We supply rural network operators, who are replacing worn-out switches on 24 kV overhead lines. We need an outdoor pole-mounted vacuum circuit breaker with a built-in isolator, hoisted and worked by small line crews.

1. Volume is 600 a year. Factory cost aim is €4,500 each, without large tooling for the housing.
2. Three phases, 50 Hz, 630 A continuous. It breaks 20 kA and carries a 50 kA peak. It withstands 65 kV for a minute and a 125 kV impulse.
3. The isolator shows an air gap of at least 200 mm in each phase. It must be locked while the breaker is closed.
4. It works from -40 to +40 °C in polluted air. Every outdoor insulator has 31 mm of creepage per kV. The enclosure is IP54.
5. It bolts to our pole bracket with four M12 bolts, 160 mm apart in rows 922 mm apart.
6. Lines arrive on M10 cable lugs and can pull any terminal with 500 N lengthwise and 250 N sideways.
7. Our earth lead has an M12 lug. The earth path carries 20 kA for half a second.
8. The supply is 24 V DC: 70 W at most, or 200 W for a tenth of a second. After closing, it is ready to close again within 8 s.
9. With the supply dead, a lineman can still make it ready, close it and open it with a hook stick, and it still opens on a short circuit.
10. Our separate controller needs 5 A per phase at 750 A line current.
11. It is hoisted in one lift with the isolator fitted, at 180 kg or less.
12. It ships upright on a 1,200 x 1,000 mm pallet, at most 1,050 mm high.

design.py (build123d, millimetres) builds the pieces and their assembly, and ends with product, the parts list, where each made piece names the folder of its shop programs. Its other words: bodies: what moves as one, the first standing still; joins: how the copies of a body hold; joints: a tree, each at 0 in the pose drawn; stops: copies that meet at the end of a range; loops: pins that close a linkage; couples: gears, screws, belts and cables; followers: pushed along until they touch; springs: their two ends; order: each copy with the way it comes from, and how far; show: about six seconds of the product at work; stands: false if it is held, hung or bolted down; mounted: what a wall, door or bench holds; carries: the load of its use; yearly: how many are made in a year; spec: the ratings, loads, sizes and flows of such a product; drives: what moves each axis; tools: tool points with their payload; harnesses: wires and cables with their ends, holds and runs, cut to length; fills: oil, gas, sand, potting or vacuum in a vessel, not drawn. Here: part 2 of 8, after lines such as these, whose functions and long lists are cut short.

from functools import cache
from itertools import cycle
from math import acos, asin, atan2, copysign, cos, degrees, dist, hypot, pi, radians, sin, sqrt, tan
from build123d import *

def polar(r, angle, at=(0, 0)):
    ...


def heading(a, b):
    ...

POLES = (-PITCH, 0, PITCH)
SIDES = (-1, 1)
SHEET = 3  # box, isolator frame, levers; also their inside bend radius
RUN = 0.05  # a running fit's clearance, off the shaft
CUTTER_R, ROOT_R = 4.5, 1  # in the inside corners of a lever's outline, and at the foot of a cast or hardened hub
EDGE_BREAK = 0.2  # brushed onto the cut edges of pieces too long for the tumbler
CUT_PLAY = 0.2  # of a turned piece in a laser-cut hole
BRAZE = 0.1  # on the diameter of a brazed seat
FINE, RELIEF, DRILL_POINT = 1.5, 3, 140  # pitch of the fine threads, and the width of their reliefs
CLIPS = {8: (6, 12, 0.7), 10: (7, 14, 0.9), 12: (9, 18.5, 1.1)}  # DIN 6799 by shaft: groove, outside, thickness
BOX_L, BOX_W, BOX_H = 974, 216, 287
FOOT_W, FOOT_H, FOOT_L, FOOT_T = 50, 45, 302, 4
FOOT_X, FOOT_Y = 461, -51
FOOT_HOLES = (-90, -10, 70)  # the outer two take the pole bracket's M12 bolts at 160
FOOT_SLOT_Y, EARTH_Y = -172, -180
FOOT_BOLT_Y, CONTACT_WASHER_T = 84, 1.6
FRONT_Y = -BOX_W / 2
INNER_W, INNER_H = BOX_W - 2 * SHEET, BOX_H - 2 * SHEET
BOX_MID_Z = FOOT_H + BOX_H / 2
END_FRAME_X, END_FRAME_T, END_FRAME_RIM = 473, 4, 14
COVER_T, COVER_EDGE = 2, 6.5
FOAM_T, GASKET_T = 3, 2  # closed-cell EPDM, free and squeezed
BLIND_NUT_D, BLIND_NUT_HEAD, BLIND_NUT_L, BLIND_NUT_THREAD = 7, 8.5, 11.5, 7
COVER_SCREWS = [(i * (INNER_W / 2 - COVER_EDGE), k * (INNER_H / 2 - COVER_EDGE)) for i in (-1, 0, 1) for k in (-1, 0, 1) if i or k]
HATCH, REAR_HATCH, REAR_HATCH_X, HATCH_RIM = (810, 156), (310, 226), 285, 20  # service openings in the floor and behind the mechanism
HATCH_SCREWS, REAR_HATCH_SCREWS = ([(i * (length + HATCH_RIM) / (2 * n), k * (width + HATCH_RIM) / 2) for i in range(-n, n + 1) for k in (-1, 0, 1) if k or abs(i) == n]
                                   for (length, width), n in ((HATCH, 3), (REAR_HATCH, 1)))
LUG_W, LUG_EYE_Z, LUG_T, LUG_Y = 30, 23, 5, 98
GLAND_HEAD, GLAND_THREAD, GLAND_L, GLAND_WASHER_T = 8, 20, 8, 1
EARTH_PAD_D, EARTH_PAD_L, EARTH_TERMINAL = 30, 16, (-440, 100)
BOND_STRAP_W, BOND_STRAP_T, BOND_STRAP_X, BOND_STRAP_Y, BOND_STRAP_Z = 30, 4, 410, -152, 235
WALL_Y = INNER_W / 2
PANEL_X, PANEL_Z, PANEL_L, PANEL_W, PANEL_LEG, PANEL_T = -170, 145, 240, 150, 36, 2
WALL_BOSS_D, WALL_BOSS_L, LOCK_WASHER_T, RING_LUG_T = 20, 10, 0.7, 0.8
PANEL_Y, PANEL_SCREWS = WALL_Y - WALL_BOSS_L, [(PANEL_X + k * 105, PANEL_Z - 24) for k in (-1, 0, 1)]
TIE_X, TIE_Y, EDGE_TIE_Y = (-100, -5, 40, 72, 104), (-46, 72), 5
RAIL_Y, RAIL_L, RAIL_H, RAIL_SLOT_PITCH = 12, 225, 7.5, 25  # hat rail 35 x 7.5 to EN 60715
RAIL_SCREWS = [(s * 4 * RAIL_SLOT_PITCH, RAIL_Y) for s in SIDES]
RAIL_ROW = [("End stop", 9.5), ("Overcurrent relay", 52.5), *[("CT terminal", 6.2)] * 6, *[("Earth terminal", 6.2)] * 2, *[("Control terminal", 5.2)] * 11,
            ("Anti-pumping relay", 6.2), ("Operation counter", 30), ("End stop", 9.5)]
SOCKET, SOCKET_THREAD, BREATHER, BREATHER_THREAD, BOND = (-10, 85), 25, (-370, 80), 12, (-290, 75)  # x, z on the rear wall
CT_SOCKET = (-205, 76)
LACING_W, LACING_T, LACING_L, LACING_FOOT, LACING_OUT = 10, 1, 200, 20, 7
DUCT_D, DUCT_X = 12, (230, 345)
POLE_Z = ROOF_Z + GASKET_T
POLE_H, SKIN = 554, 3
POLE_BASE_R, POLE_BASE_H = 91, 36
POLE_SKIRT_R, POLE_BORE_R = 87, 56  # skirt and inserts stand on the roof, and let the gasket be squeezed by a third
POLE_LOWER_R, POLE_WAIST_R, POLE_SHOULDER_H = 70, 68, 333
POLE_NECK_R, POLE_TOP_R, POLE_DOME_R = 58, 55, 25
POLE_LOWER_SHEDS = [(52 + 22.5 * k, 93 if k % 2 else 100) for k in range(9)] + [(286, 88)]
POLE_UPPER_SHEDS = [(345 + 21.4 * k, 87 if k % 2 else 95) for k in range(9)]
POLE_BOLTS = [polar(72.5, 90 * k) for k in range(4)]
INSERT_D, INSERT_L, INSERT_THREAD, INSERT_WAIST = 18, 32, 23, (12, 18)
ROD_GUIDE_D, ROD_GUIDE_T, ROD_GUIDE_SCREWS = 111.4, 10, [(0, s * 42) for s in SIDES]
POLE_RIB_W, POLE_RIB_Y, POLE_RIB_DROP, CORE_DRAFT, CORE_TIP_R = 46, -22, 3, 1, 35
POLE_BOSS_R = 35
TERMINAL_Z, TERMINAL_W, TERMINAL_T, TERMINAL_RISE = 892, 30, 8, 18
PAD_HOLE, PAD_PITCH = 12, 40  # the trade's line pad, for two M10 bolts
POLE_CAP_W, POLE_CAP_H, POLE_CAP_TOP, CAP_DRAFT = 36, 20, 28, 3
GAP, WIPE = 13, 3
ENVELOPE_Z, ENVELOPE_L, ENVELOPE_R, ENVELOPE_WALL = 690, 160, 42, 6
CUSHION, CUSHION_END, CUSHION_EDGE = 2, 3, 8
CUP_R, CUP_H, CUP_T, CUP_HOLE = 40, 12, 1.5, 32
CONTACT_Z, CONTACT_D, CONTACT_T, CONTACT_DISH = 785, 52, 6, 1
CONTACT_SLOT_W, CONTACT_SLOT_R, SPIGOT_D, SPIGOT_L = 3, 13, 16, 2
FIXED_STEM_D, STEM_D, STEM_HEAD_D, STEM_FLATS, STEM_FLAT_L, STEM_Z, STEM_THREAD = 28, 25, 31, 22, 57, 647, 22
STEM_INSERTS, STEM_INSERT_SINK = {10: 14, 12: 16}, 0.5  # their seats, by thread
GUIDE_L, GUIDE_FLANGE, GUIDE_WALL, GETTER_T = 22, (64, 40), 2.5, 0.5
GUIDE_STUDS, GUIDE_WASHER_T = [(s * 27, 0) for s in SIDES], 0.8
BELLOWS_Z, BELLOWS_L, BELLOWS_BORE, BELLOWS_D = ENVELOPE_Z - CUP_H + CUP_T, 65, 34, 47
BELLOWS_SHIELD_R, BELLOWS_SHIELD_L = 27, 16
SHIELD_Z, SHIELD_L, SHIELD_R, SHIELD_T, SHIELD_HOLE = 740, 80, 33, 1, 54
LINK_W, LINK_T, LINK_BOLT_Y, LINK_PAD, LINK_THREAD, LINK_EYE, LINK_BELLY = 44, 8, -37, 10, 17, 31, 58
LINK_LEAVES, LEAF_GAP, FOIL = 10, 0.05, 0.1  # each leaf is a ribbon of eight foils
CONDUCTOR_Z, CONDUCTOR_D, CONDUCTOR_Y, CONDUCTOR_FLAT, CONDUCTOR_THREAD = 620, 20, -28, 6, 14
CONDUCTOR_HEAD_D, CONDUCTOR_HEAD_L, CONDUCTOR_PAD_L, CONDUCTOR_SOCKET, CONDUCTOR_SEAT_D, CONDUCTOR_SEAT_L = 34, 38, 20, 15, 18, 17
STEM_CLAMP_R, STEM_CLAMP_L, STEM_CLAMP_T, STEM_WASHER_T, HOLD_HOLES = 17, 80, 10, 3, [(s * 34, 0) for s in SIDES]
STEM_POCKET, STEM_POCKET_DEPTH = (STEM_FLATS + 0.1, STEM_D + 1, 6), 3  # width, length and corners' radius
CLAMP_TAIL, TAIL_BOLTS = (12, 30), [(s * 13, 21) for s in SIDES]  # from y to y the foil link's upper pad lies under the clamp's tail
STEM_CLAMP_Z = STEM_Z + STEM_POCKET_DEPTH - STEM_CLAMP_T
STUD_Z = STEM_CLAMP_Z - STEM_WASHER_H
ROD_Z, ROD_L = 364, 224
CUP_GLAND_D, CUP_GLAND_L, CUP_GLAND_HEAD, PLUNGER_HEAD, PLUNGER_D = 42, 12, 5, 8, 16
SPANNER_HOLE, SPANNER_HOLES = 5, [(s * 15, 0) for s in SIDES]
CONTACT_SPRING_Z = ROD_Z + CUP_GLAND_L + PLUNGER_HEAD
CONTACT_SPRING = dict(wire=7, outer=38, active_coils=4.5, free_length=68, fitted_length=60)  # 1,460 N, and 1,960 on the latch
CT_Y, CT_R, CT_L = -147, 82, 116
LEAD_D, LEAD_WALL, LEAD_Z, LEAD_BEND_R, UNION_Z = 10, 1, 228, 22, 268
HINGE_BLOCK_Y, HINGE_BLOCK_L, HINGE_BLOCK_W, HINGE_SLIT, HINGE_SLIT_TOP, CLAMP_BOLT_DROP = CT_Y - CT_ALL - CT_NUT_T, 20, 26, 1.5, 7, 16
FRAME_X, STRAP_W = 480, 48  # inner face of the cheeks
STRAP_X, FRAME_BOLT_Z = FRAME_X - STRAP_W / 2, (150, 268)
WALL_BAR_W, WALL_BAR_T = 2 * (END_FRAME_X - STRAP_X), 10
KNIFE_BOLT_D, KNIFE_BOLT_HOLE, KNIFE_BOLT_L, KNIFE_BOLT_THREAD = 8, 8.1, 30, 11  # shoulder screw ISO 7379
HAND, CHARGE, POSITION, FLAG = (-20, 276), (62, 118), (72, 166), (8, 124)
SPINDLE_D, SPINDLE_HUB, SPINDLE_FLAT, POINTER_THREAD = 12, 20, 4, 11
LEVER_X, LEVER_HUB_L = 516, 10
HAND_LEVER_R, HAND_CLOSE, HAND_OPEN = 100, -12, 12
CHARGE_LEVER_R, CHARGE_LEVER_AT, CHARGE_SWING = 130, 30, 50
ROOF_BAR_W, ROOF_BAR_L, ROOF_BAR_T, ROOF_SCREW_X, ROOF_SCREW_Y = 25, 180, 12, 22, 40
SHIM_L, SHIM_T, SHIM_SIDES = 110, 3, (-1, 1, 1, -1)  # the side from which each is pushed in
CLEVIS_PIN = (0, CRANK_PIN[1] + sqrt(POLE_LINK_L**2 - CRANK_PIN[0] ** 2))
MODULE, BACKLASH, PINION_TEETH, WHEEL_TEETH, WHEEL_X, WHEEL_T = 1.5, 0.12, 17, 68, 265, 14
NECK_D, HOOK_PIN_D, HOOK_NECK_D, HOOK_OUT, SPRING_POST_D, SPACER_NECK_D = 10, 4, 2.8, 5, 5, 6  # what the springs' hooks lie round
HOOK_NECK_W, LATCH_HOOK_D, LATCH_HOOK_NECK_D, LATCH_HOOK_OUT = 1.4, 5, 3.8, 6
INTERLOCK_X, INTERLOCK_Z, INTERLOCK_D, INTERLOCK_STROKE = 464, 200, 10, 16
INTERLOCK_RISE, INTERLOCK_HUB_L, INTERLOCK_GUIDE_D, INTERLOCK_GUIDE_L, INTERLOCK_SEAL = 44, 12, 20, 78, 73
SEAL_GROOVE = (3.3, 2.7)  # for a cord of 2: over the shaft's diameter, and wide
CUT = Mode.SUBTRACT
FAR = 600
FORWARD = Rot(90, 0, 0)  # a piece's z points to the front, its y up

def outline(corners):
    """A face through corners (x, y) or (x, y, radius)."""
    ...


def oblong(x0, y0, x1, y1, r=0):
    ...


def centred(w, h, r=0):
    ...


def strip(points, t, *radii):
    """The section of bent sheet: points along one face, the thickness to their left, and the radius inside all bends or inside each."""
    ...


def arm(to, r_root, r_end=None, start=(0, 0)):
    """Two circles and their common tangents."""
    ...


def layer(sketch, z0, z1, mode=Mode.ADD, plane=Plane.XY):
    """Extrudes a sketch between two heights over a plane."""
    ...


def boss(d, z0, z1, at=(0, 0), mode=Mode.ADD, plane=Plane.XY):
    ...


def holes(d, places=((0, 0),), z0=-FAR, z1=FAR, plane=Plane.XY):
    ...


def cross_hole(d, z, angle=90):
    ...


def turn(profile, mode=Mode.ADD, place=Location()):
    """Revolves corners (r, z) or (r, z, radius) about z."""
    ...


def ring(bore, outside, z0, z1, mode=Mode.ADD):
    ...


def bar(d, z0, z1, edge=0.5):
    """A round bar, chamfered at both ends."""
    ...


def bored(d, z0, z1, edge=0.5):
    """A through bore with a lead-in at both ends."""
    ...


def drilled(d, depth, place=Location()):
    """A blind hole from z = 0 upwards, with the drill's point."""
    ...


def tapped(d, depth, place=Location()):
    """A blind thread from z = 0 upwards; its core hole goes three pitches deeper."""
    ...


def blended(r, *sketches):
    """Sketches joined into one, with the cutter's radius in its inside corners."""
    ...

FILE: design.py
def cast_hub(d, foot, end, web, faced=False):
    """A hub about z, blended into the web at its foot as far as that reaches; its end is rounded, unless it is faced."""
    r, into = d / 2, foot + copysign(1, foot - end)
    with BuildPart() as body:
        turn([(0, end), (r, end) if faced else (r, end, ROOT_R), (r, foot, ROOT_R), (r + 2 * ROOT_R, foot), (r + 2 * ROOT_R, into), (0, into)])
        layer(web, -FAR, FAR, Mode.INTERSECT)
    add(body.part)


def fork_room(throat, gap):
    """The room between two cast cheeks, about z = 0 and from its rounded throat along +x."""
    with BuildPart() as room:
        layer(outline([(throat, -gap / 2, ROOT_R), (FAR, -gap / 2), (FAR, gap / 2), (throat, gap / 2, ROOT_R)]), -FAR, FAR, plane=Plane.XZ)
    return room.part


def brushed(sheet, longer_than=0):
    """A piece of sheet with the square edges of its outline and cut-outs broken; round holes stay as cut."""
    with BuildPart() as piece:
        add(sheet)
        normals = {}
        for face in piece.faces():
            for edge in face.edges():
                normals.setdefault(edge, []).append(face.normal_at(edge @ 0.5))
        chamfer([edge for edge, pair in normals.items() if not edge.is_closed and edge.length > longer_than and abs(pair[0].dot(pair[-1])) < 0.1], EDGE_BREAK)
    return piece.part


def hexagon(flats, z0, z1):
    """A hexagon with its corners chamfered."""
    corner, edge = flats / sqrt(3), min(0.06 * flats, (z1 - z0) / 4)
    with BuildPart() as body:
        layer(outline([polar(corner, 60 * k) for k in range(6)]), z0, z1)
        turn([(0, z0), (0.49 * flats, z0), (corner + 0.1, z0 + edge), (corner + 0.1, z1 - edge), (0.49 * flats, z1), (0, z1)], Mode.INTERSECT)
    add(body.part)


def sheds(rows, core, pitch=12, tip=1.2, root=2):
    """Corners of sheds (height, radius), upwards. core gives the trunk's radius at a height; pitch is the fall of the top face."""
    corners = []
    for z, r in rows:
        top = z + tip + (r - core(z)) * tan(radians(pitch))
        corners += [(core(z), z - tip, root), (r, z - tip, 0.9 * tip), (r, z + tip, 0.9 * tip), (core(top), top, root)]
    return corners


def cam_flank(path, r):
    """The flank that a roller of radius r touches while its centre follows a path anticlockwise round the cam."""
    last = len(path) - 1
    ways = [heading((0, 0), p) + 180 if k in (0, last) else heading(path[k - 1], path[k + 1]) + 90 for k, p in enumerate(path)]
    return [polar(r, way, p) for way, p in zip(ways, path)]


def gear(teeth):
    """Involute teeth of 20 degrees; a gap lies on +x."""
    pitch = MODULE * teeth / 2
    base, root, tip = pitch * cos(radians(20)), pitch - 1.25 * MODULE, pitch + MODULE
    involute = lambda r: tan(acos(base / r)) - acos(base / r)
    half = lambda r: degrees((pi * MODULE / 2 - BACKLASH) / (2 * pitch) + involute(pitch) - involute(max(r, base)))
    radii, edges = [max(base, root) + (tip - max(base, root)) * k / 4 for k in range(5)], []
    for k in range(teeth):
        mid, step = (k + 0.5) * 360 / teeth, 360 / teeth
        for s in SIDES:
            edges.append(Edge.make_spline([Vector(polar(r, mid + s * half(r))) for r in radii]))
            if root < base:
                edges.append(Edge.make_line(polar(root, mid + s * half(root)), polar(base, mid + s * half(base))))
        edges.append(Edge.make_three_point_arc(*(polar(tip, mid + s * half(tip)) for s in (-1, 0, 1))))
        edges.append(Edge.make_three_point_arc(*(polar(root, mid + a) for a in (half(root), step / 2, step - half(root)))))
    return Face(Wire(edges))


def from_(origin, *points):
    """Places in the product, seen from a piece's own origin."""
    return [(p[0] - origin[0], p[1] - origin[1], *p[2:]) for p in points]


# ---------------------------------------------------------------- standard parts
HEX_HEADS = {6: (10, 4), 8: (13, 5.3), 10: (16, 6.4), 12: (18, 7.5)}


@cache
def make_bolt(d, length):
    """ISO 4017."""
    with BuildPart() as bolt:
        bar(d, -length, 1, 0.6)
        hexagon(HEX_HEADS[d][0], 0, HEX_HEADS[d][1])
    return bolt.part


@cache
def make_cap_screw(d, length):
    """ISO 4762."""
    head, key = {3: (5.5, 2.5), 4: (7, 3), 5: (8.5, 4), 6: (10, 5), 8: (13, 6), 10: (16, 8)}[d]
    with BuildPart() as screw:
        turn([(0, -length), (d / 2 - 0.5, -length), (d / 2, 0.5 - length), (d / 2, 0), (head / 2, 0), (head / 2, 0.9 * d), (head / 2 - 0.1 * d, d), (0, d)])
        layer(outline([polar(key / sqrt(3), 60 * k) for k in range(6)]), 0.45 * d, d, CUT)
    return screw.part


def make_shoulder_screw():
    """ISO 7379 with M6."""
    with BuildPart() as screw:
        bar(13, 0, 5.5, 0.4)
        boss(KNIFE_BOLT_D, -KNIFE_BOLT_L, 0)
        bar(6, -KNIFE_BOLT_L - KNIFE_BOLT_THREAD, 0, 0.6)
        layer(outline([polar(4 / sqrt(3), 60 * k) for k in range(6)]), 2.2, 5.5, CUT)
    return screw.part


def make_pan_screw(length=10):
    """ISO 7045 M5."""
    with BuildPart() as screw:
        turn([(0, -length), (1.9, -length), (2.5, 0.6 - length), (2.5, 0), (4.75, 0), (4.75, 3.7, 2.1), (0, 3.7)])
        for w, h in ((4.8, 1), (1, 4.8)):
            layer(centred(w, h), 1.5, 4, CUT)
    return screw.part


@cache
def make_nut(d, flats, height):
    with BuildPart() as nut:
        hexagon(flats, 0, height)
        holes(d)
    return nut.part


def make_lock_nut(d):
    """ISO 7040; M4 is of the low form, ISO 10511."""
    flats, metal, height = {4: (7, 3.2, 5), 6: (10, 5.2, 7), 12: (18, 10.8, 14.5)}[d]
    with BuildPart() as nut:
        hexagon(flats, 0, metal)
        turn([(0, metal), (0.47 * flats, metal), (0.4 * flats, height), (0, height)])
        holes(d)
    return nut.part


@cache
def make_ring(bore, outside, length):
    """Washers, needle bearings and the cam follower."""
    with BuildPart() as part:
        ring(bore, outside, 0, length)
    return part.part


@cache
def make_dowel(d, length):
    with BuildPart() as pin:
        bar(d, 0, length, 0.1 * d)
    return pin.part


@cache
def make_spring_pin(d, length):
    """ISO 8752, as it sits in its hole."""
    with BuildPart() as pin:
        bar(d, 0, length, 0.1 * d)
        holes(0.6 * d)
        layer(oblong(0, -0.04 * d, d, 0.04 * d), 0, length, CUT)
    return pin.part


def make_hook_pin(d=HOOK_PIN_D, neck=HOOK_NECK_D, width=HOOK_NECK_W, out=HOOK_OUT, length=12):
    """DIN 1469, a grooved pin with a neck; it is driven in up to z = 0."""
    with BuildPart() as pin:
        bar(d, out + 3 - length, out + 3, 0.3)
        ring(neck, 2 * d, out - width / 2, out + width / 2, CUT)
    return pin.part


def key_section(key, room=0):
    """Of a parallel key on +x, or of its keyway with so much room over it."""
    width, height, floor = key
    return oblong(floor, -width / 2, floor + height + room, width / 2)


def make_key(key, length):
    """DIN 6885 B."""
    with BuildPart() as part:
        layer(key_section(key), 0, length)
    return part.part


def make_keyed_ring(bore, outside, length, key):
    """The sprag clutch, and the backstop's inner ring."""
    with BuildPart() as part:
        ring(bore, outside, 0, length)
        layer(key_section(key, 0.1), 0, length, CUT)
    return part.part


def make_set_screw(d, length):
    """ISO 4026."""
    with BuildPart() as screw:
        bar(d, -length, 0, min(0.1 * d, 0.6))
        layer(outline([polar(d / 2 / sqrt(3), 60 * k) for k in range(6)]), -d / 2, 0, CUT)
    return screw.part


@cache
def make_clip(shaft):
    """DIN 6799, open towards +x."""
    groove, outside, t = CLIPS[shaft]
    with BuildPart() as clip:
        ring(groove, outside, 0, t)
        layer(oblong(0, -0.42 * groove, outside, 0.42 * groove), 0, t, CUT)
    return clip.part


@cache
def make_bush(bore, outside, length, flange, t):
    with BuildPart() as bush:
        ring(bore, outside, t - length, 0)
        ring(bore, flange, 0, t)
    return bush.part


# Drawn cup needle bearings HK0808, HK0810 and HK1012
NEEDLE_BEARING_BORE, NEEDLE_BEARING_OD, NEEDLE_D, NEEDLE_CUP_WALL = 8, 12, 1.5, 0.5
NEEDLES = {8: 15, 10: 18}  # by the shaft's diameter


def make_needle_bearing_cup(length, bore=NEEDLE_BEARING_BORE):
    r = bore / 2 + NEEDLE_D + NEEDLE_CUP_WALL
    with BuildPart() as cup:
        Cylinder(r, length)
        fillet(cup.edges().filter_by(GeomType.CIRCLE), 0.8 * NEEDLE_CUP_WALL)  # drawn and rolled over
        Cylinder(r - NEEDLE_CUP_WALL, length - 2 * NEEDLE_CUP_WALL, mode=CUT)
        Cylinder(bore / 2 + 0.2 * NEEDLE_D, length, mode=CUT)  # the lips keep the cage in
    return Pos(0, 0, length / 2) * cup.part


def make_needle_bearing_needles(length, bore=NEEDLE_BEARING_BORE):
    middle, room = (bore + NEEDLE_D) / 2, length - 2 * NEEDLE_CUP_WALL
    with BuildPart() as needles:
        Cylinder(middle + 0.25 * NEEDLE_D, room - 0.2)  # the cage
        Cylinder(middle - 0.2 * NEEDLE_D, room, mode=CUT)
        with PolarLocations(middle, NEEDLES[bore]):
            Cylinder(NEEDLE_D / 2 - 0.01, room - 0.4 * NEEDLE_D - 0.6)
    return Pos(0, 0, length / 2) * needles.part


def make_o_ring(bore, cord):
    with BuildPart() as seal:
        Torus((bore + cord) / 2, cord / 2)
    return seal.part


def make_disc_spring(outside, bore, t, height):
    """DIN 2093, as pressed."""
    with BuildPart() as part:
        turn([(outside / 2, 0), (outside / 2, t), (bore / 2, height), (bore / 2, height - t)])
    return part.part


def coil(spring):
    with BuildPart() as part:
        ring(spring["outer"] - 2 * spring["wire"], spring["outer"], 0, spring["fitted_length"])
    return part.part


def hooked_coil(spring):
    """A tension spring, drawn as far as the middle of its hooks' wire."""
    wire, length = spring["wire"], spring["fitted_length"]
    r = (spring["outer"] - wire) / 2
    with BuildPart() as part:
        layer(arm((0, length - r), r + 0.4 * wire, start=(0, r)), -wire / 2, wire / 2, plane=Plane.XZ)
        layer(arm((0, length - r), r - wire / 2, start=(0, r)), -wire, wire, CUT, Plane.XZ)
        for z0, z1 in ((-wire, 0), (2 * r, length - 2 * r), (length, length + wire)):
            holes(FAR, z0=z0, z1=z1)
        ring(2 * r - wire, 2 * r + wire, 2 * r, length - 2 * r)
    return part.part


def groove(shaft, z):
    """The groove for a DIN 6799 clip that stands on z."""
    ring(CLIPS[shaft][0], shaft + 1, z, z + CLIPS[shaft][2] + 0.05, CUT)


def headed_pin(d, grip, play=RUN):
    """The head bears on z = 0; the clip stands on z = grip."""
    with BuildPart() as pin:
        bar(d - play, -1, grip + 3, 0.8)
        bar(d + 4, -2, 0, 0.3)
        groove(d, grip)
    return pin.part


def hub(bore, outside, z0, z1, pin, at):
    """A sleeve to which a lever is welded, with its cross pin's hole."""
    with BuildPart() as part:
        bar(outside, z0, z1)
        bored(bore, z0, z1)
        cross_hole(pin, at)
    return part.part


def seal_groove(shaft, z):
    ring(shaft - 1, shaft + SEAL_GROOVE[0], z - SEAL_GROOVE[1] / 2, z + SEAL_GROOVE[1] / 2, CUT)


# ---------------------------------------------------------------- box


def hood_sheet():
    """Front and roof from one sheet; the origin is the middle of the box's underside."""
    front = Plane.XZ.offset(BOX_W / 2)
    with BuildPart() as hood:
        # The rear edge is a corner weld, as so deep a U won't pass the brake's ram
        section = strip([(BOX_W / 2, BOX_H), (-BOX_W / 2, BOX_H), (-BOX_W / 2, 0)], SHEET, SHEET)
        layer(section, -BOX_L / 2, BOX_L / 2, plane=Plane.YZ)
        holes(52, [(x, 0) for x in POLES])
        holes(6.6, [(x + u, v) for x in POLES for u, v in ROD_GUIDE_SCREWS])
        holes(11, [(x + u, v) for x in POLES for u, v in POLE_BOLTS])
        holes(16.3, [(x, LEAD_Z - FOOT_H) for x in POLES] + [(INTERLOCK_X, INTERLOCK_Z - FOOT_H)], -SHEET, 0, front)  # gland holes M16
        holes(11, [(s * STRAP_X, z - FOOT_H) for s in SIDES for z in FRAME_BOLT_Z], -SHEET, 0, front)
    return hood.part


def make_hood():
    return brushed(hood_sheet())


def floor_sheet():
    """Floor and rear wall from one sheet."""
    rear = Plane.XZ.offset(-BOX_W / 2)
    with BuildPart() as floor:
        layer(strip([(-WALL_Y, 0), (BOX_W / 2, 0), (BOX_W / 2, BOX_H - SHEET)], SHEET, SHEET), -BOX_L / 2, BOX_L / 2, plane=Plane.YZ)
        layer(centred(*HATCH, 10), 0, SHEET, CUT)
        holes(BLIND_NUT_D + CUT_PLAY, HATCH_SCREWS)
        holes(11, [(i * FOOT_X, k * FOOT_BOLT_Y) for i in SIDES for k in SIDES])
        layer(Pos(REAR_HATCH_X, BOX_H / 2) * centred(*REAR_HATCH, 10), 0, SHEET, CUT, rear)
        holes(BLIND_NUT_D + CUT_PLAY, [(REAR_HATCH_X + x, BOX_H / 2 + z) for x, z in REAR_HATCH_SCREWS], 0, SHEET, rear)
        for (x, z), d in ((SOCKET, SOCKET_THREAD), (CT_SOCKET, SOCKET_THREAD), (BREATHER, BREATHER_THREAD)):
            holes(d + 0.3, [(x, z - FOOT_H)], 0, SHEET, rear)  # gland holes M25 and M12
    return floor.part


def make_floor():
    return brushed(floor_sheet())


def end_sheet(t, gap, screw, window):
    with BuildPart() as sheet:
        layer(centred(INNER_W - 2 * gap, INNER_H - 2 * gap, SHEET), 0, t)
        if window:
            layer(centred(INNER_W - 2 * END_FRAME_RIM, INNER_H - 2 * END_FRAME_RIM, SHEET), 0, t, CUT)
        holes(screw, COVER_SCREWS)
    return sheet.part


def make_end_frame():
    return end_sheet(END_FRAME_T, 0, BLIND_NUT_D + CUT_PLAY, True)


def make_end_gasket():
    """Notched from outside round each blind nut."""
    reach = 20
    with BuildPart() as gasket:
        add(end_sheet(FOAM_T, 0.5, 5.5, True))
        for at in COVER_SCREWS:
            shift = [copysign(reach, u) if u else 0 for u in at]
            layer(Pos(*at) * Pos(*shift) * centred(*(BLIND_NUT_HEAD + 2 * abs(u) for u in shift), 4), 0, FOAM_T, CUT)
    return gasket.part


def make_blind_nut():
    """Ring-welded under its head, which is the cover's stop on the gasket; no thread leads into the box."""
    with BuildPart() as nut:
        bar(BLIND_NUT_D, 1, BLIND_NUT_L)
        boss(BLIND_NUT_HEAD, 0, GASKET_T)
        tapped(5, BLIND_NUT_THREAD)
    return nut.part


def make_end_cover():
    return end_sheet(COVER_T, 1, 5.5, False)


def make_control_cover():
    with BuildPart() as cover:
        add(make_end_cover())
        holes(GLAND_THREAD + 0.4, from_((0, BOX_MID_Z), HAND, CHARGE, POSITION, FLAG))
    return cover.part


def hatch_sheet(opening, screws, t, window):
    with BuildPart() as sheet:
        layer(centred(*(size + 2 * HATCH_RIM for size in opening), 8), 0, t)
        if window:
            layer(centred(*opening, 10), 0, t, CUT)
        holes(BLIND_NUT_HEAD if window else 5.5, screws)
    return sheet.part


def make_hatch():
    return brushed(hatch_sheet(HATCH, HATCH_SCREWS, COVER_T, False))


def make_hatch_gasket():
    return hatch_sheet(HATCH, HATCH_SCREWS, FOAM_T, True)


def make_rear_hatch():
    return brushed(hatch_sheet(REAR_HATCH, REAR_HATCH_SCREWS, COVER_T, False))


def make_rear_hatch_gasket():
    return hatch_sheet(REAR_HATCH, REAR_HATCH_SCREWS, FOAM_T, True)


def foot(side):
    """A channel, open towards the box's end."""
    w = FOOT_W / 2 * side
    with BuildPart() as channel:
        section = strip([(w, FOOT_H), (-w, FOOT_H), (-w, 0), (w, 0)][::side], FOOT_T, FOOT_T)
        layer(section, -FOOT_Y - FOOT_L / 2, -FOOT_Y + FOOT_L / 2, plane=Plane.XZ)
        holes(14, [(0, y) for y in FOOT_HOLES], 0, FOOT_T)
        holes(11, [(0, s * FOOT_BOLT_Y) for s in SIDES], FOOT_H - FOOT_T, FOOT_H)
        layer(arm((0, FOOT_SLOT_Y + 8), 7, start=(0, FOOT_SLOT_Y - 8)), FOOT_H - FOOT_T, FOOT_H, CUT)
    return channel.part


def make_right_foot():
    return brushed(foot(1))


def make_left_foot():
    return brushed(foot(-1))


def make_lifting_lug():
    with BuildPart() as lug:
        layer(oblong(-LUG_W / 2, 0, LUG_W / 2, LUG_EYE_Z), 0, LUG_T)
        boss(LUG_W, 0, LUG_T, (0, LUG_EYE_Z))
        holes(18, [(0, LUG_EYE_Z)])
    return lug.part


def make_wall_bar():
    """Welded inside the front, against an end frame; it takes the isolator's bolts, and is notched for the interlock and a cover screw."""
    room = INTERLOCK_GUIDE_D / 2 + 3
    notch = Pos(INTERLOCK_X - STRAP_X, BOX_MID_Z) * centred(2 * room, 2 * (INTERLOCK_Z + room - BOX_MID_Z), SHEET)
    with BuildPart() as wall_bar:
        layer(Pos(0, BOX_MID_Z) * centred(WALL_BAR_W, INNER_H - 2 * END_FRAME_RIM, SHEET), -WALL_BAR_T / 2, WALL_BAR_T / 2)
        layer(notch, -WALL_BAR_T, WALL_BAR_T, CUT)
        holes(10, [(0, z) for z in FRAME_BOLT_Z])
    return wall_bar.part


def make_roof_bar():
    """Stiffens the roof beside a pole and carries a bearing plate."""
    with BuildPart() as roof_bar:
        layer(centred(ROOF_BAR_W, ROOF_BAR_L), 0, ROOF_BAR_T)
        holes(8, [(0, s * ROOF_SCREW_Y) for s in SIDES])
    return roof_bar.part


def make_roof_shim():
    """Pushed in between roof bar and plate, in the thickness that brings that bearing in line; without it the drive passes clear under the bars."""
    with BuildPart() as shim:
        layer(centred(ROOF_BAR_W, SHIM_L, 2), 0, SHIM_T)
        for s in SIDES:
            layer(arm((-ROOF_BAR_W, s * ROOF_SCREW_Y), 4.5, start=(0, s * ROOF_SCREW_Y)), 0, SHIM_T, CUT)
    return shim.part


def make_earth_pad():
    """Welded on all round and left bare, for a lug M12."""
    with BuildPart() as pad:
        bar(EARTH_PAD_D, 0, EARTH_PAD_L)
        holes(12)
    return pad.part


def make_bond_strap():
    """120 mm2 of copper from the isolator's frame to the box."""
    x, y, half = FRAME_X - EARTH_PAD_L, FRONT_Y - EARTH_PAD_L, BOND_STRAP_W / 2
    with BuildPart() as strap:
        layer(strip([(x, BOND_STRAP_Y - half), (x, y), (BOND_STRAP_X - half, y)], BOND_STRAP_T, BOND_STRAP_T), -half, half)
        holes(13, [(BOND_STRAP_X, 0)], plane=Plane.XZ)
        holes(13, [(BOND_STRAP_Y, 0)], plane=Plane.YZ)
    return strap.part


def make_shaft_gland():
    """Carries a control shaft through the cover on an O-ring; M20 x 1.5."""
    with BuildPart() as gland:
        bar(GLAND_THREAD, -GLAND_L, 1, 1)
        bar(25, 0, GLAND_HEAD, 0.8)
        ring(GLAND_THREAD - 2, 25, -FINE, 0, CUT)
        bored(SPINDLE_D + 0.2, -GLAND_L, GLAND_HEAD)
        seal_groove(SPINDLE_D, GLAND_HEAD / 2)
    return gland.part


def make_lever_hub():
    return hub(SPINDLE_D, SPINDLE_HUB, 0, LEVER_HUB_L, 4, LEVER_HUB_L / 2)


def eyed_lever(ends, root, neck, eye, hole, t):
    """A flat lever with an eye for the hook stick at each end given."""
    with BuildPart() as lever:
        for x in ends:
            layer(arm((x, 0), root, neck), 0, t)
            boss(eye, 0, t, (x, 0))
        holes(hole, [(x, 0) for x in ends])
    return lever.part


def make_hand_lever():
    """Pulled down, the front eye opens the breaker and the rear eye closes it."""
    with BuildPart() as lever:
        add(eyed_lever((-HAND_LEVER_R, HAND_LEVER_R), 12, 10, 26, 17, SHEET))
        holes(SPINDLE_D + 0.2)
    return lever.part


def make_charging_lever():
    with BuildPart() as lever:
        add(eyed_lever((CHARGE_LEVER_R,), 12, 10, 24, 16, SHEET))
        holes(SPINDLE_D + 0.2)
    return lever.part


def make_pointer():
    with BuildPart() as pointer:
        layer(outline([(-18, -9, 4), (16, -9, 4), (36, 0, 1), (16, 9, 4), (-18, 9, 4)]), 0, COVER_T)
        layer(centred(SPINDLE_D + 0.2, 8.1, 1), 0, COVER_T, CUT)
    return pointer.part


# ---------------------------------------------------------------- terminals and wiring


def make_terminal_plate():
    """A shelf on the rear wall's bosses; the rail hangs under it, and each pair of slots takes a cable tie."""
    with BuildPart() as plate:
        layer(strip([(PANEL_Y, -PANEL_LEG), (PANEL_Y, PANEL_T), (PANEL_Y - PANEL_W, PANEL_T)], PANEL_T, PANEL_T), -PANEL_L / 2, PANEL_L / 2, plane=Plane.YZ)
        holes(6.6, from_((PANEL_X, PANEL_Z), *PANEL_SCREWS), plane=Plane.XZ)
        holes(5.5, RAIL_SCREWS)
        for at in ((x, y + s * 4) for x in TIE_X for y in TIE_Y for s in SIDES):
            layer(Pos(*at) * centred(7, 3, 1), 0, PANEL_T, CUT)
        layer(Pos(PANEL_L / 2 - 5, EDGE_TIE_Y) * centred(3, 7, 1), 0, PANEL_T, CUT)
    return plate.part


def make_wall_boss():
    """Welded inside the rear wall, for the terminal plate and for the earth wire."""
    with BuildPart() as part:
        bar(WALL_BOSS_D, 0, WALL_BOSS_L)
        holes(6)
    return part.part


def make_lacing_bar():
    """A bridge, spot-welded to the wall at z = 0, along which the wires are tied."""
    end = [(LACING_L / 2 + LACING_FOOT, 0), (LACING_L / 2, 0), (LACING_L / 2 - LACING_OUT + LACING_T, LACING_OUT - LACING_T)]
    with BuildPart() as lacing:
        layer(strip([*((-x, z) for x, z in end), *end[::-1]], LACING_T, LACING_T), -LACING_W / 2, LACING_W / 2, plane=Plane.XZ)
    return lacing.part


def make_lead_duct():
    """Welded to the front wall behind the mechanism. A cord, laid through gland and duct before the drive goes in, draws the third CT's leads to where a hand reaches them."""
    return make_ring(DUCT_D - 2 * LEAD_WALL, DUCT_D, DUCT_X[1] - DUCT_X[0])


def make_rail():
    """Hat rail 35 x 7.5 to EN 60715; its back is z = 0."""
    with BuildPart() as rail:
        section = strip([(-17.5, RAIL_H - 1), (-13.5, RAIL_H - 1), (-13.5, 0), (13.5, 0), (13.5, RAIL_H - 1), (17.5, RAIL_H - 1)], 1, 0.4)
        layer(section, -RAIL_L / 2, RAIL_L / 2, plane=Plane.YZ)
        with BuildSketch():
            with GridLocations(RAIL_SLOT_PITCH, 0, RAIL_L // RAIL_SLOT_PITCH, 1):
                SlotOverall(15, 5.3)
        extrude(amount=1, mode=CUT)
    return rail.part


TERMINAL_H, TERMINAL_MOUTH, RELAY_H, RELAY_MOUTHS = 47.7, 17, 90, (14, 28, 42)
GUARD_ROWS, GUARD_COLUMNS = (14, 30), [7.5 * (k - 2.5) for k in range(6)]  # the overcurrent relay's terminals: towards the releases, and towards the CTs


def rail_unit(name, height, shoulder, nose, depth, mouths=(), columns=(0,)):
    """A unit on the hat rail, whose face is z = 0; the wires enter along y."""
    w = dict(RAIL_ROW)[name]
    with BuildPart() as unit:
        layer(centred(w, height), -5.5, shoulder)
        layer(centred(w, nose), 0, depth)
        layer(centred(w, 32), -5.5, 0, CUT)
        layer(centred(w, 35.2), -1.2, 0, CUT)
        for x, s in ((x, s) for x in columns for s in SIDES):
            holes(3.6, [(x, s * (nose / 2 - 4))], depth - 6, depth)
            for z in mouths:
                layer(Pos(x, s * height / 2) * centred(min(w - 1.4, 5), 16), z - 3, z + 3, CUT)
    return unit.part


def make_terminal(name):
    return rail_unit(name, TERMINAL_H, 31.5, 33.4, 42, [TERMINAL_MOUTH])


def make_relay():
    return rail_unit("Anti-pumping relay", RELAY_H, 50, 60, 76, RELAY_MOUTHS)


def make_overcurrent_relay():
    """Lives on the CTs' current, and bridges the releases until the set current has flowed for the set time."""
    return rail_unit("Overcurrent relay", RELAY_H, 44, 45, 58, GUARD_ROWS, GUARD_COLUMNS)


def make_counter():
    """Counts the closings; its figures face the floor hatch."""
    with BuildPart() as counter:
        add(rail_unit("Operation counter", TERMINAL_H, 31.5, 33.4, 55, [TERMINAL_MOUTH]))
        layer(centred(22, 7), 54, 55, CUT)
    return counter.part


def make_end_stop():
    return rail_unit("End stop", 44, 20, 30, 28)


SOCKET_BACK = 9
SOCKET_PINS = [*(polar(7, 30 * k) for k in range(12)), *(polar(3.6, 60 * k) for k in range(6)), (0, 0)]
CT_SOCKET_PINS = [polar(6, 60 * k) for k in range(6)]


def make_socket(pins=SOCKET_PINS, d=1):
    """Sealed M23 receptacle for one of the controller's cables; its flange bears on z = 0."""
    with BuildPart() as socket:
        bar(SOCKET_THREAD, -SOCKET_BACK, 1)
        hexagon(29, 0, 5)
        bar(23, 4, 22)
        holes(19, z0=10)
        for at in pins:
            boss(d, 10, 18, at)
    return socket.part


def make_breather():
    """Lets the box breathe through a membrane; its flange bears on z = 0."""
    with BuildPart() as breather:
        bar(BREATHER_THREAD, -9, 1)
        hexagon(17, 0, 4)
        turn([(0, 4), (8, 4), (8, 8, 2), (0, 8)])
        holes(6, z1=6)
        cross_hole(1.6, 5)
    return breather.part


# ---------------------------------------------------------------- vacuum interrupter


def make_envelope(stock=0):
    """Alumina, metallised on its ends and on the ledge that carries the arc shield; it is fired with stock on both ends."""
    inner, ledge = ENVELOPE_R - ENVELOPE_WALL, SHIELD_Z - ENVELOPE_Z
    with BuildPart() as envelope:
        bar(2 * ENVELOPE_R, -stock, ENVELOPE_L + stock, 0.5 + stock)
        bored(2 * inner, -stock, ENVELOPE_L + stock, 0.5 + stock)
        turn([(inner, ledge), (SHIELD_R + 0.5, ledge, 0.5), (SHIELD_R + 0.5, ledge - 5), (inner, ledge - 9)])
    return envelope.part


def make_end_cup():
    """Its rim, on z = 0, is brazed to the envelope."""
    with BuildPart() as cup:
        revolve(Plane.XZ * strip([(CUP_R, 0), (CUP_R, CUP_H), (CUP_HOLE / 2, CUP_H)], CUP_T, 3 * CUP_T), Axis.Z)
    return cup.part


def make_arc_shield():
    """A drawn cup, necked towards the fixed stem; its flange stands on the envelope's ledge at z = 0."""
    inner, flange, t = SHIELD_R - SHIELD_T, ENVELOPE_R - ENVELOPE_WALL - 0.3, SHIELD_T
    with BuildPart() as shield:
        turn([(flange, 0), (flange, t), (SHIELD_R, t, 1.5 * t), (SHIELD_R, SHIELD_L, 5 * t), (SHIELD_HOLE / 2, SHIELD_L),
              (SHIELD_HOLE / 2, SHIELD_L - t), (inner, SHIELD_L - t, 4 * t), (inner, 0, 2.5 * t)])
    return shield.part

def make_bellows_shield():
    with BuildPart() as shield:
        revolve(Plane.XZ * strip([((STEM_D + BRAZE) / 2, 0), (BELLOWS_SHIELD_R, 0), (BELLOWS_SHIELD_R, -BELLOWS_SHIELD_L)], SHIELD_T, 3 * SHIELD_T), Axis.Z)
    return shield.part


def make_bellows():
    with BuildPart() as bellows:
        ring(BELLOWS_BORE, BELLOWS_D, 0, BELLOWS_L)
    return bellows.part


def contact_blank():
    """The face lies on z = CONTACT_T; the recess in its back takes the stem's spigot."""
    with BuildPart() as part:
        turn([(0, 0), (CONTACT_D / 2, 0, 1), (CONTACT_D / 2, CONTACT_T, 2.5), (9, CONTACT_T), (8, CONTACT_T - CONTACT_DISH), (0, CONTACT_T - CONTACT_DISH)])
        holes(SPIGOT_D, z1=SPIGOT_L)
    return part.part


def slotted(blank, hand):
    """Four slots drive the arc round the rim."""
    with BuildPart() as part:
        add(blank)
        for k in range(4):
            slot = arm((CONTACT_SLOT_R, hand * CONTACT_D), CONTACT_SLOT_W / 2, start=(CONTACT_SLOT_R, 0))
            layer(Rot(0, 0, 90 * k) * slot, -CONTACT_T, 2 * CONTACT_T, CUT)
    return part.part


def make_fixed_contact():
    return slotted(contact_blank(), -1)


def make_moving_contact():
    return slotted(contact_blank(), 1)


FIXED_STEM_L, MOVING_STEM_L = TERMINAL_Z - CONTACT_Z - CONTACT_T, CONTACT_Z - GAP - CONTACT_T - STEM_Z
STEM_COLLAR = BELLOWS_Z + BELLOWS_L + SHIELD_T - STEM_Z


def stem_insert(d):
    """Brazed into a stem's end, just under its face, so that no thread lies in the annealed copper."""
    with BuildPart() as insert:
        bar(STEM_INSERTS[d] - BRAZE, 0, STEM_THREAD, 0.3)
        holes(d)
    return insert.part


def make_fixed_stem_insert():
    return stem_insert(10)


def make_moving_stem_insert():
    return stem_insert(12)


def make_fixed_stem():
    """Stands on the back of its contact; the upper end cup is brazed on its collar."""
    cup = ENVELOPE_Z + ENVELOPE_L + CUP_H - CONTACT_Z - CONTACT_T
    with BuildPart() as stem:
        bar(SPIGOT_D - BRAZE, 0.1 - SPIGOT_L, 1, 0.3)
        bar(FIXED_STEM_D, 0, FIXED_STEM_L)
        bar(37, cup - 6, cup - CUP_T)
        boss(CUP_HOLE - BRAZE, cup - CUP_T, cup)
        holes(STEM_INSERTS[10], z0=FIXED_STEM_L - STEM_INSERT_SINK - STEM_THREAD)
    return stem.part


def make_moving_stem():
    with BuildPart() as stem:
        bar(STEM_D, 0, MOVING_STEM_L)
        bar(STEM_HEAD_D, STEM_COLLAR, MOVING_STEM_L)
        bar(SPIGOT_D - BRAZE, STEM_COLLAR, MOVING_STEM_L + SPIGOT_L - 0.1, 0.3)
        holes(STEM_INSERTS[12], z1=STEM_INSERT_SINK + STEM_THREAD)
        for s in SIDES:  # flats in the guide keep twist off the bellows
            layer(oblong(s * STEM_FLATS / 2, -STEM_D, s * STEM_D, STEM_D), 0, STEM_FLAT_L, CUT)
    return stem.part


def flatted(grow):
    """The moving stem's section at its flats, grown all round."""
    r, half = STEM_D / 2 + grow, STEM_FLATS / 2 + grow
    side = sqrt(r**2 - half**2)
    return Face(Wire([edge for s in SIDES for edge in (Edge.make_line((s * half, -s * side), (s * half, s * side)),
                                                       Edge.make_three_point_arc((s * half, s * side), (0, s * r), (-s * half, s * side)))]))


def make_stem_guide():
    """Moulded; its flange is screwed under the lower end cup, on two studs with room to grow, and its sleeve reaches up inside the bellows."""
    play, draft = 0.1, 0.25
    with BuildPart() as guide:
        with BuildSketch():
            SlotOverall(*GUIDE_FLANGE)
        extrude(amount=-GUIDE_WALL)
        boss(CUP_HOLE - 0.2, 0, CUP_T)
        loft([flatted(GUIDE_WALL + draft), Pos(0, 0, GUIDE_L) * flatted(GUIDE_WALL)], ruled=True)
        fillet(guide.faces().filter_by(Axis.Z).sort_by(Axis.Z)[-2].inner_wires()[0].edges(), 0.5)
        holes(5, GUIDE_STUDS)
        loft([Pos(0, 0, -GUIDE_WALL) * flatted(play + draft), Pos(0, 0, GUIDE_L) * flatted(play)], ruled=True, mode=CUT)
    return guide.part


# ---------------------------------------------------------------- pole


CUSHION_LOW, CUSHION_TOP = -CUP_H - CUSHION_END, ENVELOPE_L + CUP_H + CUSHION_END
CUSHION_PROFILE = [(0, CUSHION_LOW), *((ENVELOPE_R + CUSHION, z, CUSHION_EDGE) for z in (CUSHION_LOW, CUSHION_TOP)), (0, CUSHION_TOP)]


def make_cushion():
    """Wraps envelope and end cups, so that the resin grips only the fixed stem and shrinks freely round and along the bottle."""
    end = [(0, -CUP_H), (CUP_R, -CUP_H, 4 * CUP_T), (CUP_R, 0), (ENVELOPE_R - 0.5, 0), (ENVELOPE_R, 0.5)]
    with BuildPart() as cushion:
        turn(CUSHION_PROFILE)
        turn([*end, *((r, ENVELOPE_L - z, *edge) for r, z, *edge in end[::-1])], CUT)
        holes(FIXED_STEM_D)
        with BuildSketch(Plane.XY.offset(CUSHION_LOW)):
            SlotOverall(*(size + 1 for size in GUIDE_FLANGE))
        extrude(amount=CUSHION_END, mode=CUT)
    return cushion.part


CONDUCTOR_L = CONDUCTOR_Y - HINGE_BLOCK_Y


def conductor_head_blank():
    with BuildPart() as blank:
        turn([(0, 0), (CONDUCTOR_HEAD_D / 2, 0, 2), (CONDUCTOR_HEAD_D / 2, CONDUCTOR_HEAD_L, 4), (0, CONDUCTOR_HEAD_L)])
    return blank.part


def make_conductor_head():
    """Silver-brazed on the lower conductor; the foil link bolts to its flat."""
    with BuildPart() as head:
        add(conductor_head_blank())
        holes(CONDUCTOR_D + BRAZE, z0=CONDUCTOR_HEAD_L - CONDUCTOR_SOCKET)
        layer(oblong(-20, -20, 20, -CONDUCTOR_FLAT), 0, CONDUCTOR_PAD_L, CUT)
        tapped(8, LINK_THREAD, Pos(0, -CONDUCTOR_FLAT, CONDUCTOR_Y - LINK_BOLT_Y) * Rot(-90, 0, 0))
    return head.part


def make_lower_conductor():
    """Cast into the pole; M20 x 1.5 for the CT's nut, then a seat for the hinge block. z = 0 is the end of its head."""
    seat = CONDUCTOR_SEAT_D - RUN
    with BuildPart() as conductor:
        bar(CONDUCTOR_D, CONDUCTOR_HEAD_L - CONDUCTOR_SOCKET, CONDUCTOR_L, (CONDUCTOR_D - seat) / 2)
        bar(seat, CONDUCTOR_L - 1, CONDUCTOR_L + CONDUCTOR_SEAT_L)
    return conductor.part


def waisted(d, length, waist, r):
    """The profile of an insert: resin shrinks into its waist, and its buried end is rounded."""
    return [(0, 0), (d / 2, 0), (d / 2, waist[0]), (d / 2 - 1.5, waist[0]), (d / 2 - 1.5, waist[1]), (d / 2, waist[1]), (d / 2, length, r), (0, length)]


INSERT_PROFILE = waisted(INSERT_D, INSERT_L, INSERT_WAIST, 3)


def make_pole_insert():
    with BuildPart() as insert:
        turn(INSERT_PROFILE)
        tapped(10, INSERT_THREAD)
    return insert.part


@cache
def pole_core():
    """The outside of the epoxy casting."""
    with BuildPart() as core:
        turn([(0, 0), (POLE_SKIRT_R, 0), (POLE_SKIRT_R + 0.5, -GASKET_T), (POLE_BASE_R, -GASKET_T), (POLE_BASE_R, POLE_BASE_H, 8), (POLE_WAIST_R - SKIN, POLE_BASE_H),
              (POLE_WAIST_R - SKIN, POLE_SHOULDER_H - SKIN, 6), (POLE_TOP_R - SKIN, POLE_SHOULDER_H - SKIN),
              (POLE_TOP_R - SKIN, POLE_H - SKIN, POLE_DOME_R - SKIN), (0, POLE_H - SKIN)])
        boss(2 * (POLE_BOSS_R - SKIN), 0, -CT_Y, (0, CONDUCTOR_Z - POLE_Z), plane=Plane.XZ)
    return core.part


def pole_cavity():
    """The room round the drive rod. Its core seals on the cushion, and is slotted to pass the conductor's head, over which it leaves a rib."""
    roof, foot = ENVELOPE_Z + CUSHION_LOW - POLE_Z, CONDUCTOR_Z - POLE_RIB_DROP - POLE_Z
    with BuildPart() as cavity:
        turn([(0, 0), (POLE_BORE_R, 0), (POLE_BORE_R - 3, roof - 22, 10), (CORE_TIP_R, roof), (0, roof)])
        extrude(Pos(0, 0, foot) * oblong(-POLE_RIB_W / 2, -POLE_BASE_R, POLE_RIB_W / 2, POLE_RIB_Y, 4), roof, taper=-CORE_DRAFT, mode=CUT)
    return cavity.part


def make_pole_body():
    with BuildPart() as body:
        add(pole_core())
        add(pole_cavity(), mode=CUT)
        turn(CUSHION_PROFILE, CUT, Pos(0, 0, ENVELOPE_Z - POLE_Z))  # the interrupter
        holes(FIXED_STEM_D, z0=ENVELOPE_Z - POLE_Z)
        add(Pos(0, CONDUCTOR_Y, CONDUCTOR_Z - POLE_Z) * FORWARD * conductor_head_blank(), mode=CUT)
        holes(CONDUCTOR_D, [(0, CONDUCTOR_Z - POLE_Z)], -CONDUCTOR_Y, FAR, Plane.XZ)
        for at in POLE_BOLTS:
            turn(INSERT_PROFILE, CUT, Pos(*at, -GASKET_T))
    return body.part


def make_pole_skin():
    lower = lambda z: POLE_LOWER_R + (POLE_WAIST_R - POLE_LOWER_R) * (z - POLE_BASE_H) / (POLE_SHOULDER_H - POLE_BASE_H)
    upper = lambda z: POLE_NECK_R + (POLE_TOP_R - POLE_NECK_R) * (z - POLE_SHOULDER_H) / (POLE_H - POLE_SHOULDER_H)
    with BuildPart() as skin:
        turn([(FIXED_STEM_D / 2, POLE_BASE_H), (POLE_LOWER_R, POLE_BASE_H), *sheds(POLE_LOWER_SHEDS, lower, 9, root=4),
              (POLE_WAIST_R, POLE_SHOULDER_H, 9), (POLE_NECK_R, POLE_SHOULDER_H), *sheds(POLE_UPPER_SHEDS, upper, 10, root=4),
              (POLE_TOP_R, POLE_H, POLE_DOME_R), (FIXED_STEM_D / 2, POLE_H)])
        boss(2 * POLE_BOSS_R, 30, -CT_Y, (0, CONDUCTOR_Z - POLE_Z), plane=Plane.XZ)
        add(pole_core(), mode=CUT)
    return skin.part


def make_pole_gasket():
    with BuildPart() as gasket:
        ring(2 * POLE_BORE_R + 1, 2 * POLE_SKIRT_R - 1, 0, FOAM_T)
        holes(INSERT_D + 0.5, POLE_BOLTS)
    return gasket.part


def make_top_terminal():
    knee, length = (24, 0), 76
    pad = Plane((0, *knee), x_dir=(1, 0, 0), z_dir=(0, *polar(1, TERMINAL_RISE + 90)))
    with BuildPart() as terminal:
        layer(strip([(-TERMINAL_W / 2, 0), knee, polar(length, TERMINAL_RISE, knee)], TERMINAL_T, 10), -TERMINAL_W / 2, TERMINAL_W / 2, plane=Plane.YZ)
        holes(11)
        holes(PAD_HOLE, [(0, length - 14), (0, length - 14 - PAD_PITCH)], plane=pad)
    return terminal.part


def make_pole_cap():
    """Pushes over the terminal and grips its screw's head; z = 0 is the pole's top."""
    seat = TERMINAL_Z - POLE_Z - POLE_H
    with BuildPart() as cap:
        extrude(centred(POLE_CAP_W, POLE_CAP_W, 3), POLE_CAP_H, taper=CAP_DRAFT)
        fillet(cap.edges().group_by(Axis.Z)[-1], 1.5)
        turn([(0, POLE_CAP_H), (10, POLE_CAP_H), (10, POLE_CAP_TOP, 2), (0, POLE_CAP_TOP)])
        layer(centred(TERMINAL_W, TERMINAL_W), 0, seat + TERMINAL_T + 4, CUT)
        layer(oblong(-TERMINAL_W / 2, 0, TERMINAL_W / 2, TERMINAL_W), 0, seat + TERMINAL_T, CUT)
        holes(15.6, z1=POLE_CAP_TOP - 2.5)
    return cap.part


# Inside the pole
def make_foil_link():
    """Copper foils, loose in the bow and welded solid at both pads; the rod's stud passes its eye with the washer on. z = 0 is the face under the stem clamp."""
    drop = STEM_CLAMP_Z - CONDUCTOR_Z + CONDUCTOR_FLAT + LINK_T
    crown = CLAMP_TAIL[1] + drop / 2

    def bow(low_end, high_end, depth, t):
        return strip([(low_end, depth - drop), (crown - depth, depth - drop), (crown - depth, -depth), (high_end, -depth)], t, drop / 2 - depth - t)

    with BuildPart() as link:
        layer(bow(LINK_BOLT_Y - LINK_PAD, CLAMP_TAIL[0], 0, LINK_T), -LINK_W / 2, LINK_W / 2, plane=Plane.YZ)
        boss(LINK_BELLY, -drop, LINK_T - drop)
        for k in range(1, LINK_LEAVES):
            layer(bow(LINK_BOLT_Y + LINK_PAD, CLAMP_TAIL[1], k * LINK_T / LINK_LEAVES - LEAF_GAP / 2, LEAF_GAP), -LINK_W, LINK_W, CUT, Plane.YZ)
        holes(LINK_EYE)
        holes(9, TAIL_BOLTS, z0=-LINK_T)
        holes(9, [(0, LINK_BOLT_Y)])
    return link.part


def stem_clamp_blank():
    reach = STEM_CLAMP_L / 2 - STEM_CLAMP_R
    with BuildPart() as blank:
        layer(blended(3, arm((reach, 0), STEM_CLAMP_R, start=(-reach, 0)), oblong(-LINK_W / 2 - 1, 0, LINK_W / 2 + 1, CLAMP_TAIL[1], 5)), 0, STEM_CLAMP_T)
        holes(12.5)
        holes(9, TAIL_BOLTS)
        holes(SPANNER_HOLE, HOLD_HOLES)
    return blank.part


def make_stem_clamp():
    """Its pocket takes the moving stem's end by the flats. The rod stud's shoulder presses it there through a conical washer, whose rim lies on the copper.

    A tube with two pins, slid up over the drive rod, holds it while the stud is tightened, so that no torque reaches guide or bellows.
    """
    with BuildPart() as clamp:
        add(stem_clamp_blank())
        layer(centred(*STEM_POCKET), STEM_CLAMP_T - STEM_POCKET_DEPTH, STEM_CLAMP_T, CUT)
    return clamp.part


STUD_D, STUD_KNURL, STUD_SHOULDER, STUD_THREAD = 20, (-112, -84), -62, (7, 30)
STUD_PROFILE = [(0, -124), (STUD_D / 2, -124, 8), (STUD_D / 2, STUD_SHOULDER), (7, -55), (7, -12), (9, -7), (9, 0), (6, 0), (6, STUD_THREAD[1] - 1), (5, STUD_THREAD[1]), (0, STUD_THREAD[1])]
SPRING_CUP_D, SPRING_CUP_BORE, SPRING_CUP_KNURL = 48, 40, (62, 78)
SPRING_CUP_PROFILE, SPRING_CUP_DEPTH = waisted(SPRING_CUP_D, 86, (50, 60), 6), CONTACT_SPRING_Z + CONTACT_SPRING["fitted_length"] - ROD_Z
PLUNGER_END, PLUNGER_THREAD = round(CLEVIS_PIN[1]) + 20 - ROD_Z - CUP_GLAND_L, 29
TOMMY_Z = PLUNGER_END + PLUNGER_THREAD + RELIEF + 7


def make_rod_stud():
    with BuildPart() as stud:
        turn(STUD_PROFILE)
    return stud.part


def make_spring_cup():
    with BuildPart() as cup:
        turn(SPRING_CUP_PROFILE)
        holes(SPRING_CUP_BORE, z1=SPRING_CUP_DEPTH)
        holes(CUP_GLAND_D, z1=CUP_GLAND_L)
        holes(CUP_GLAND_D + 0.4, z0=CUP_GLAND_L, z1=CUP_GLAND_L + RELIEF)
    return cup.part


def make_drive_rod():
    """Epoxy, cast round the spring cup and the stud."""
    with BuildPart() as rod:
        turn([(0, 0), (30, 0, 2), (30, 92, 10), (16, 102, 4), *sheds([(114 + 14 * k, 25) for k in range(8)], lambda z: 16, 12, 1.5), (16, ROD_L, 3), (0, ROD_L)])
        turn(SPRING_CUP_PROFILE, CUT)
        turn(STUD_PROFILE, CUT, Pos(0, 0, STUD_Z - ROD_Z))
    return rod.part


def make_cup_gland():
    """M42 x 1.5; holds the plunger's head against the contact spring's preload."""
    with BuildPart() as gland:
        bar(CUP_GLAND_D, -1, CUP_GLAND_L, 1)
        bar(SPRING_CUP_D - 1, -CUP_GLAND_HEAD, 0)
        ring(CUP_GLAND_D - 2.3, SPRING_CUP_D, 0, RELIEF, CUT)
        bored(PLUNGER_D + 0.2, -CUP_GLAND_HEAD, CUP_GLAND_L)
        for at in SPANNER_HOLES:
            drilled(SPANNER_HOLE, CUP_GLAND_HEAD, Pos(*at, -CUP_GLAND_HEAD))
    return gland.part


def make_plunger():
    """z = 0 is the underside of its head. The M12 end sets gap and wipe in the clevis; a tommy bar turns and holds it."""
    with BuildPart() as plunger:
        bar(SPRING_CUP_BORE - 0.2, 0, PLUNGER_HEAD)
        bar(PLUNGER_D - RUN, PLUNGER_END + PLUNGER_THREAD + RELIEF, 1)
        bar(12, PLUNGER_END, 0, 1)
        cross_hole(SPANNER_HOLE, TOMMY_Z)
    return plunger.part


def make_contact_spring():
    return coil(CONTACT_SPRING)


def make_rod_guide():
    """The pole's bore centres it, and two screws draw it down on the roof."""
    with BuildPart() as guide:
        ring(22, ROD_GUIDE_D, 0, ROD_GUIDE_T)
        holes(14, [polar(28, 45 + 90 * k) for k in range(4)])
        holes(6, ROD_GUIDE_SCREWS)
    return guide.part
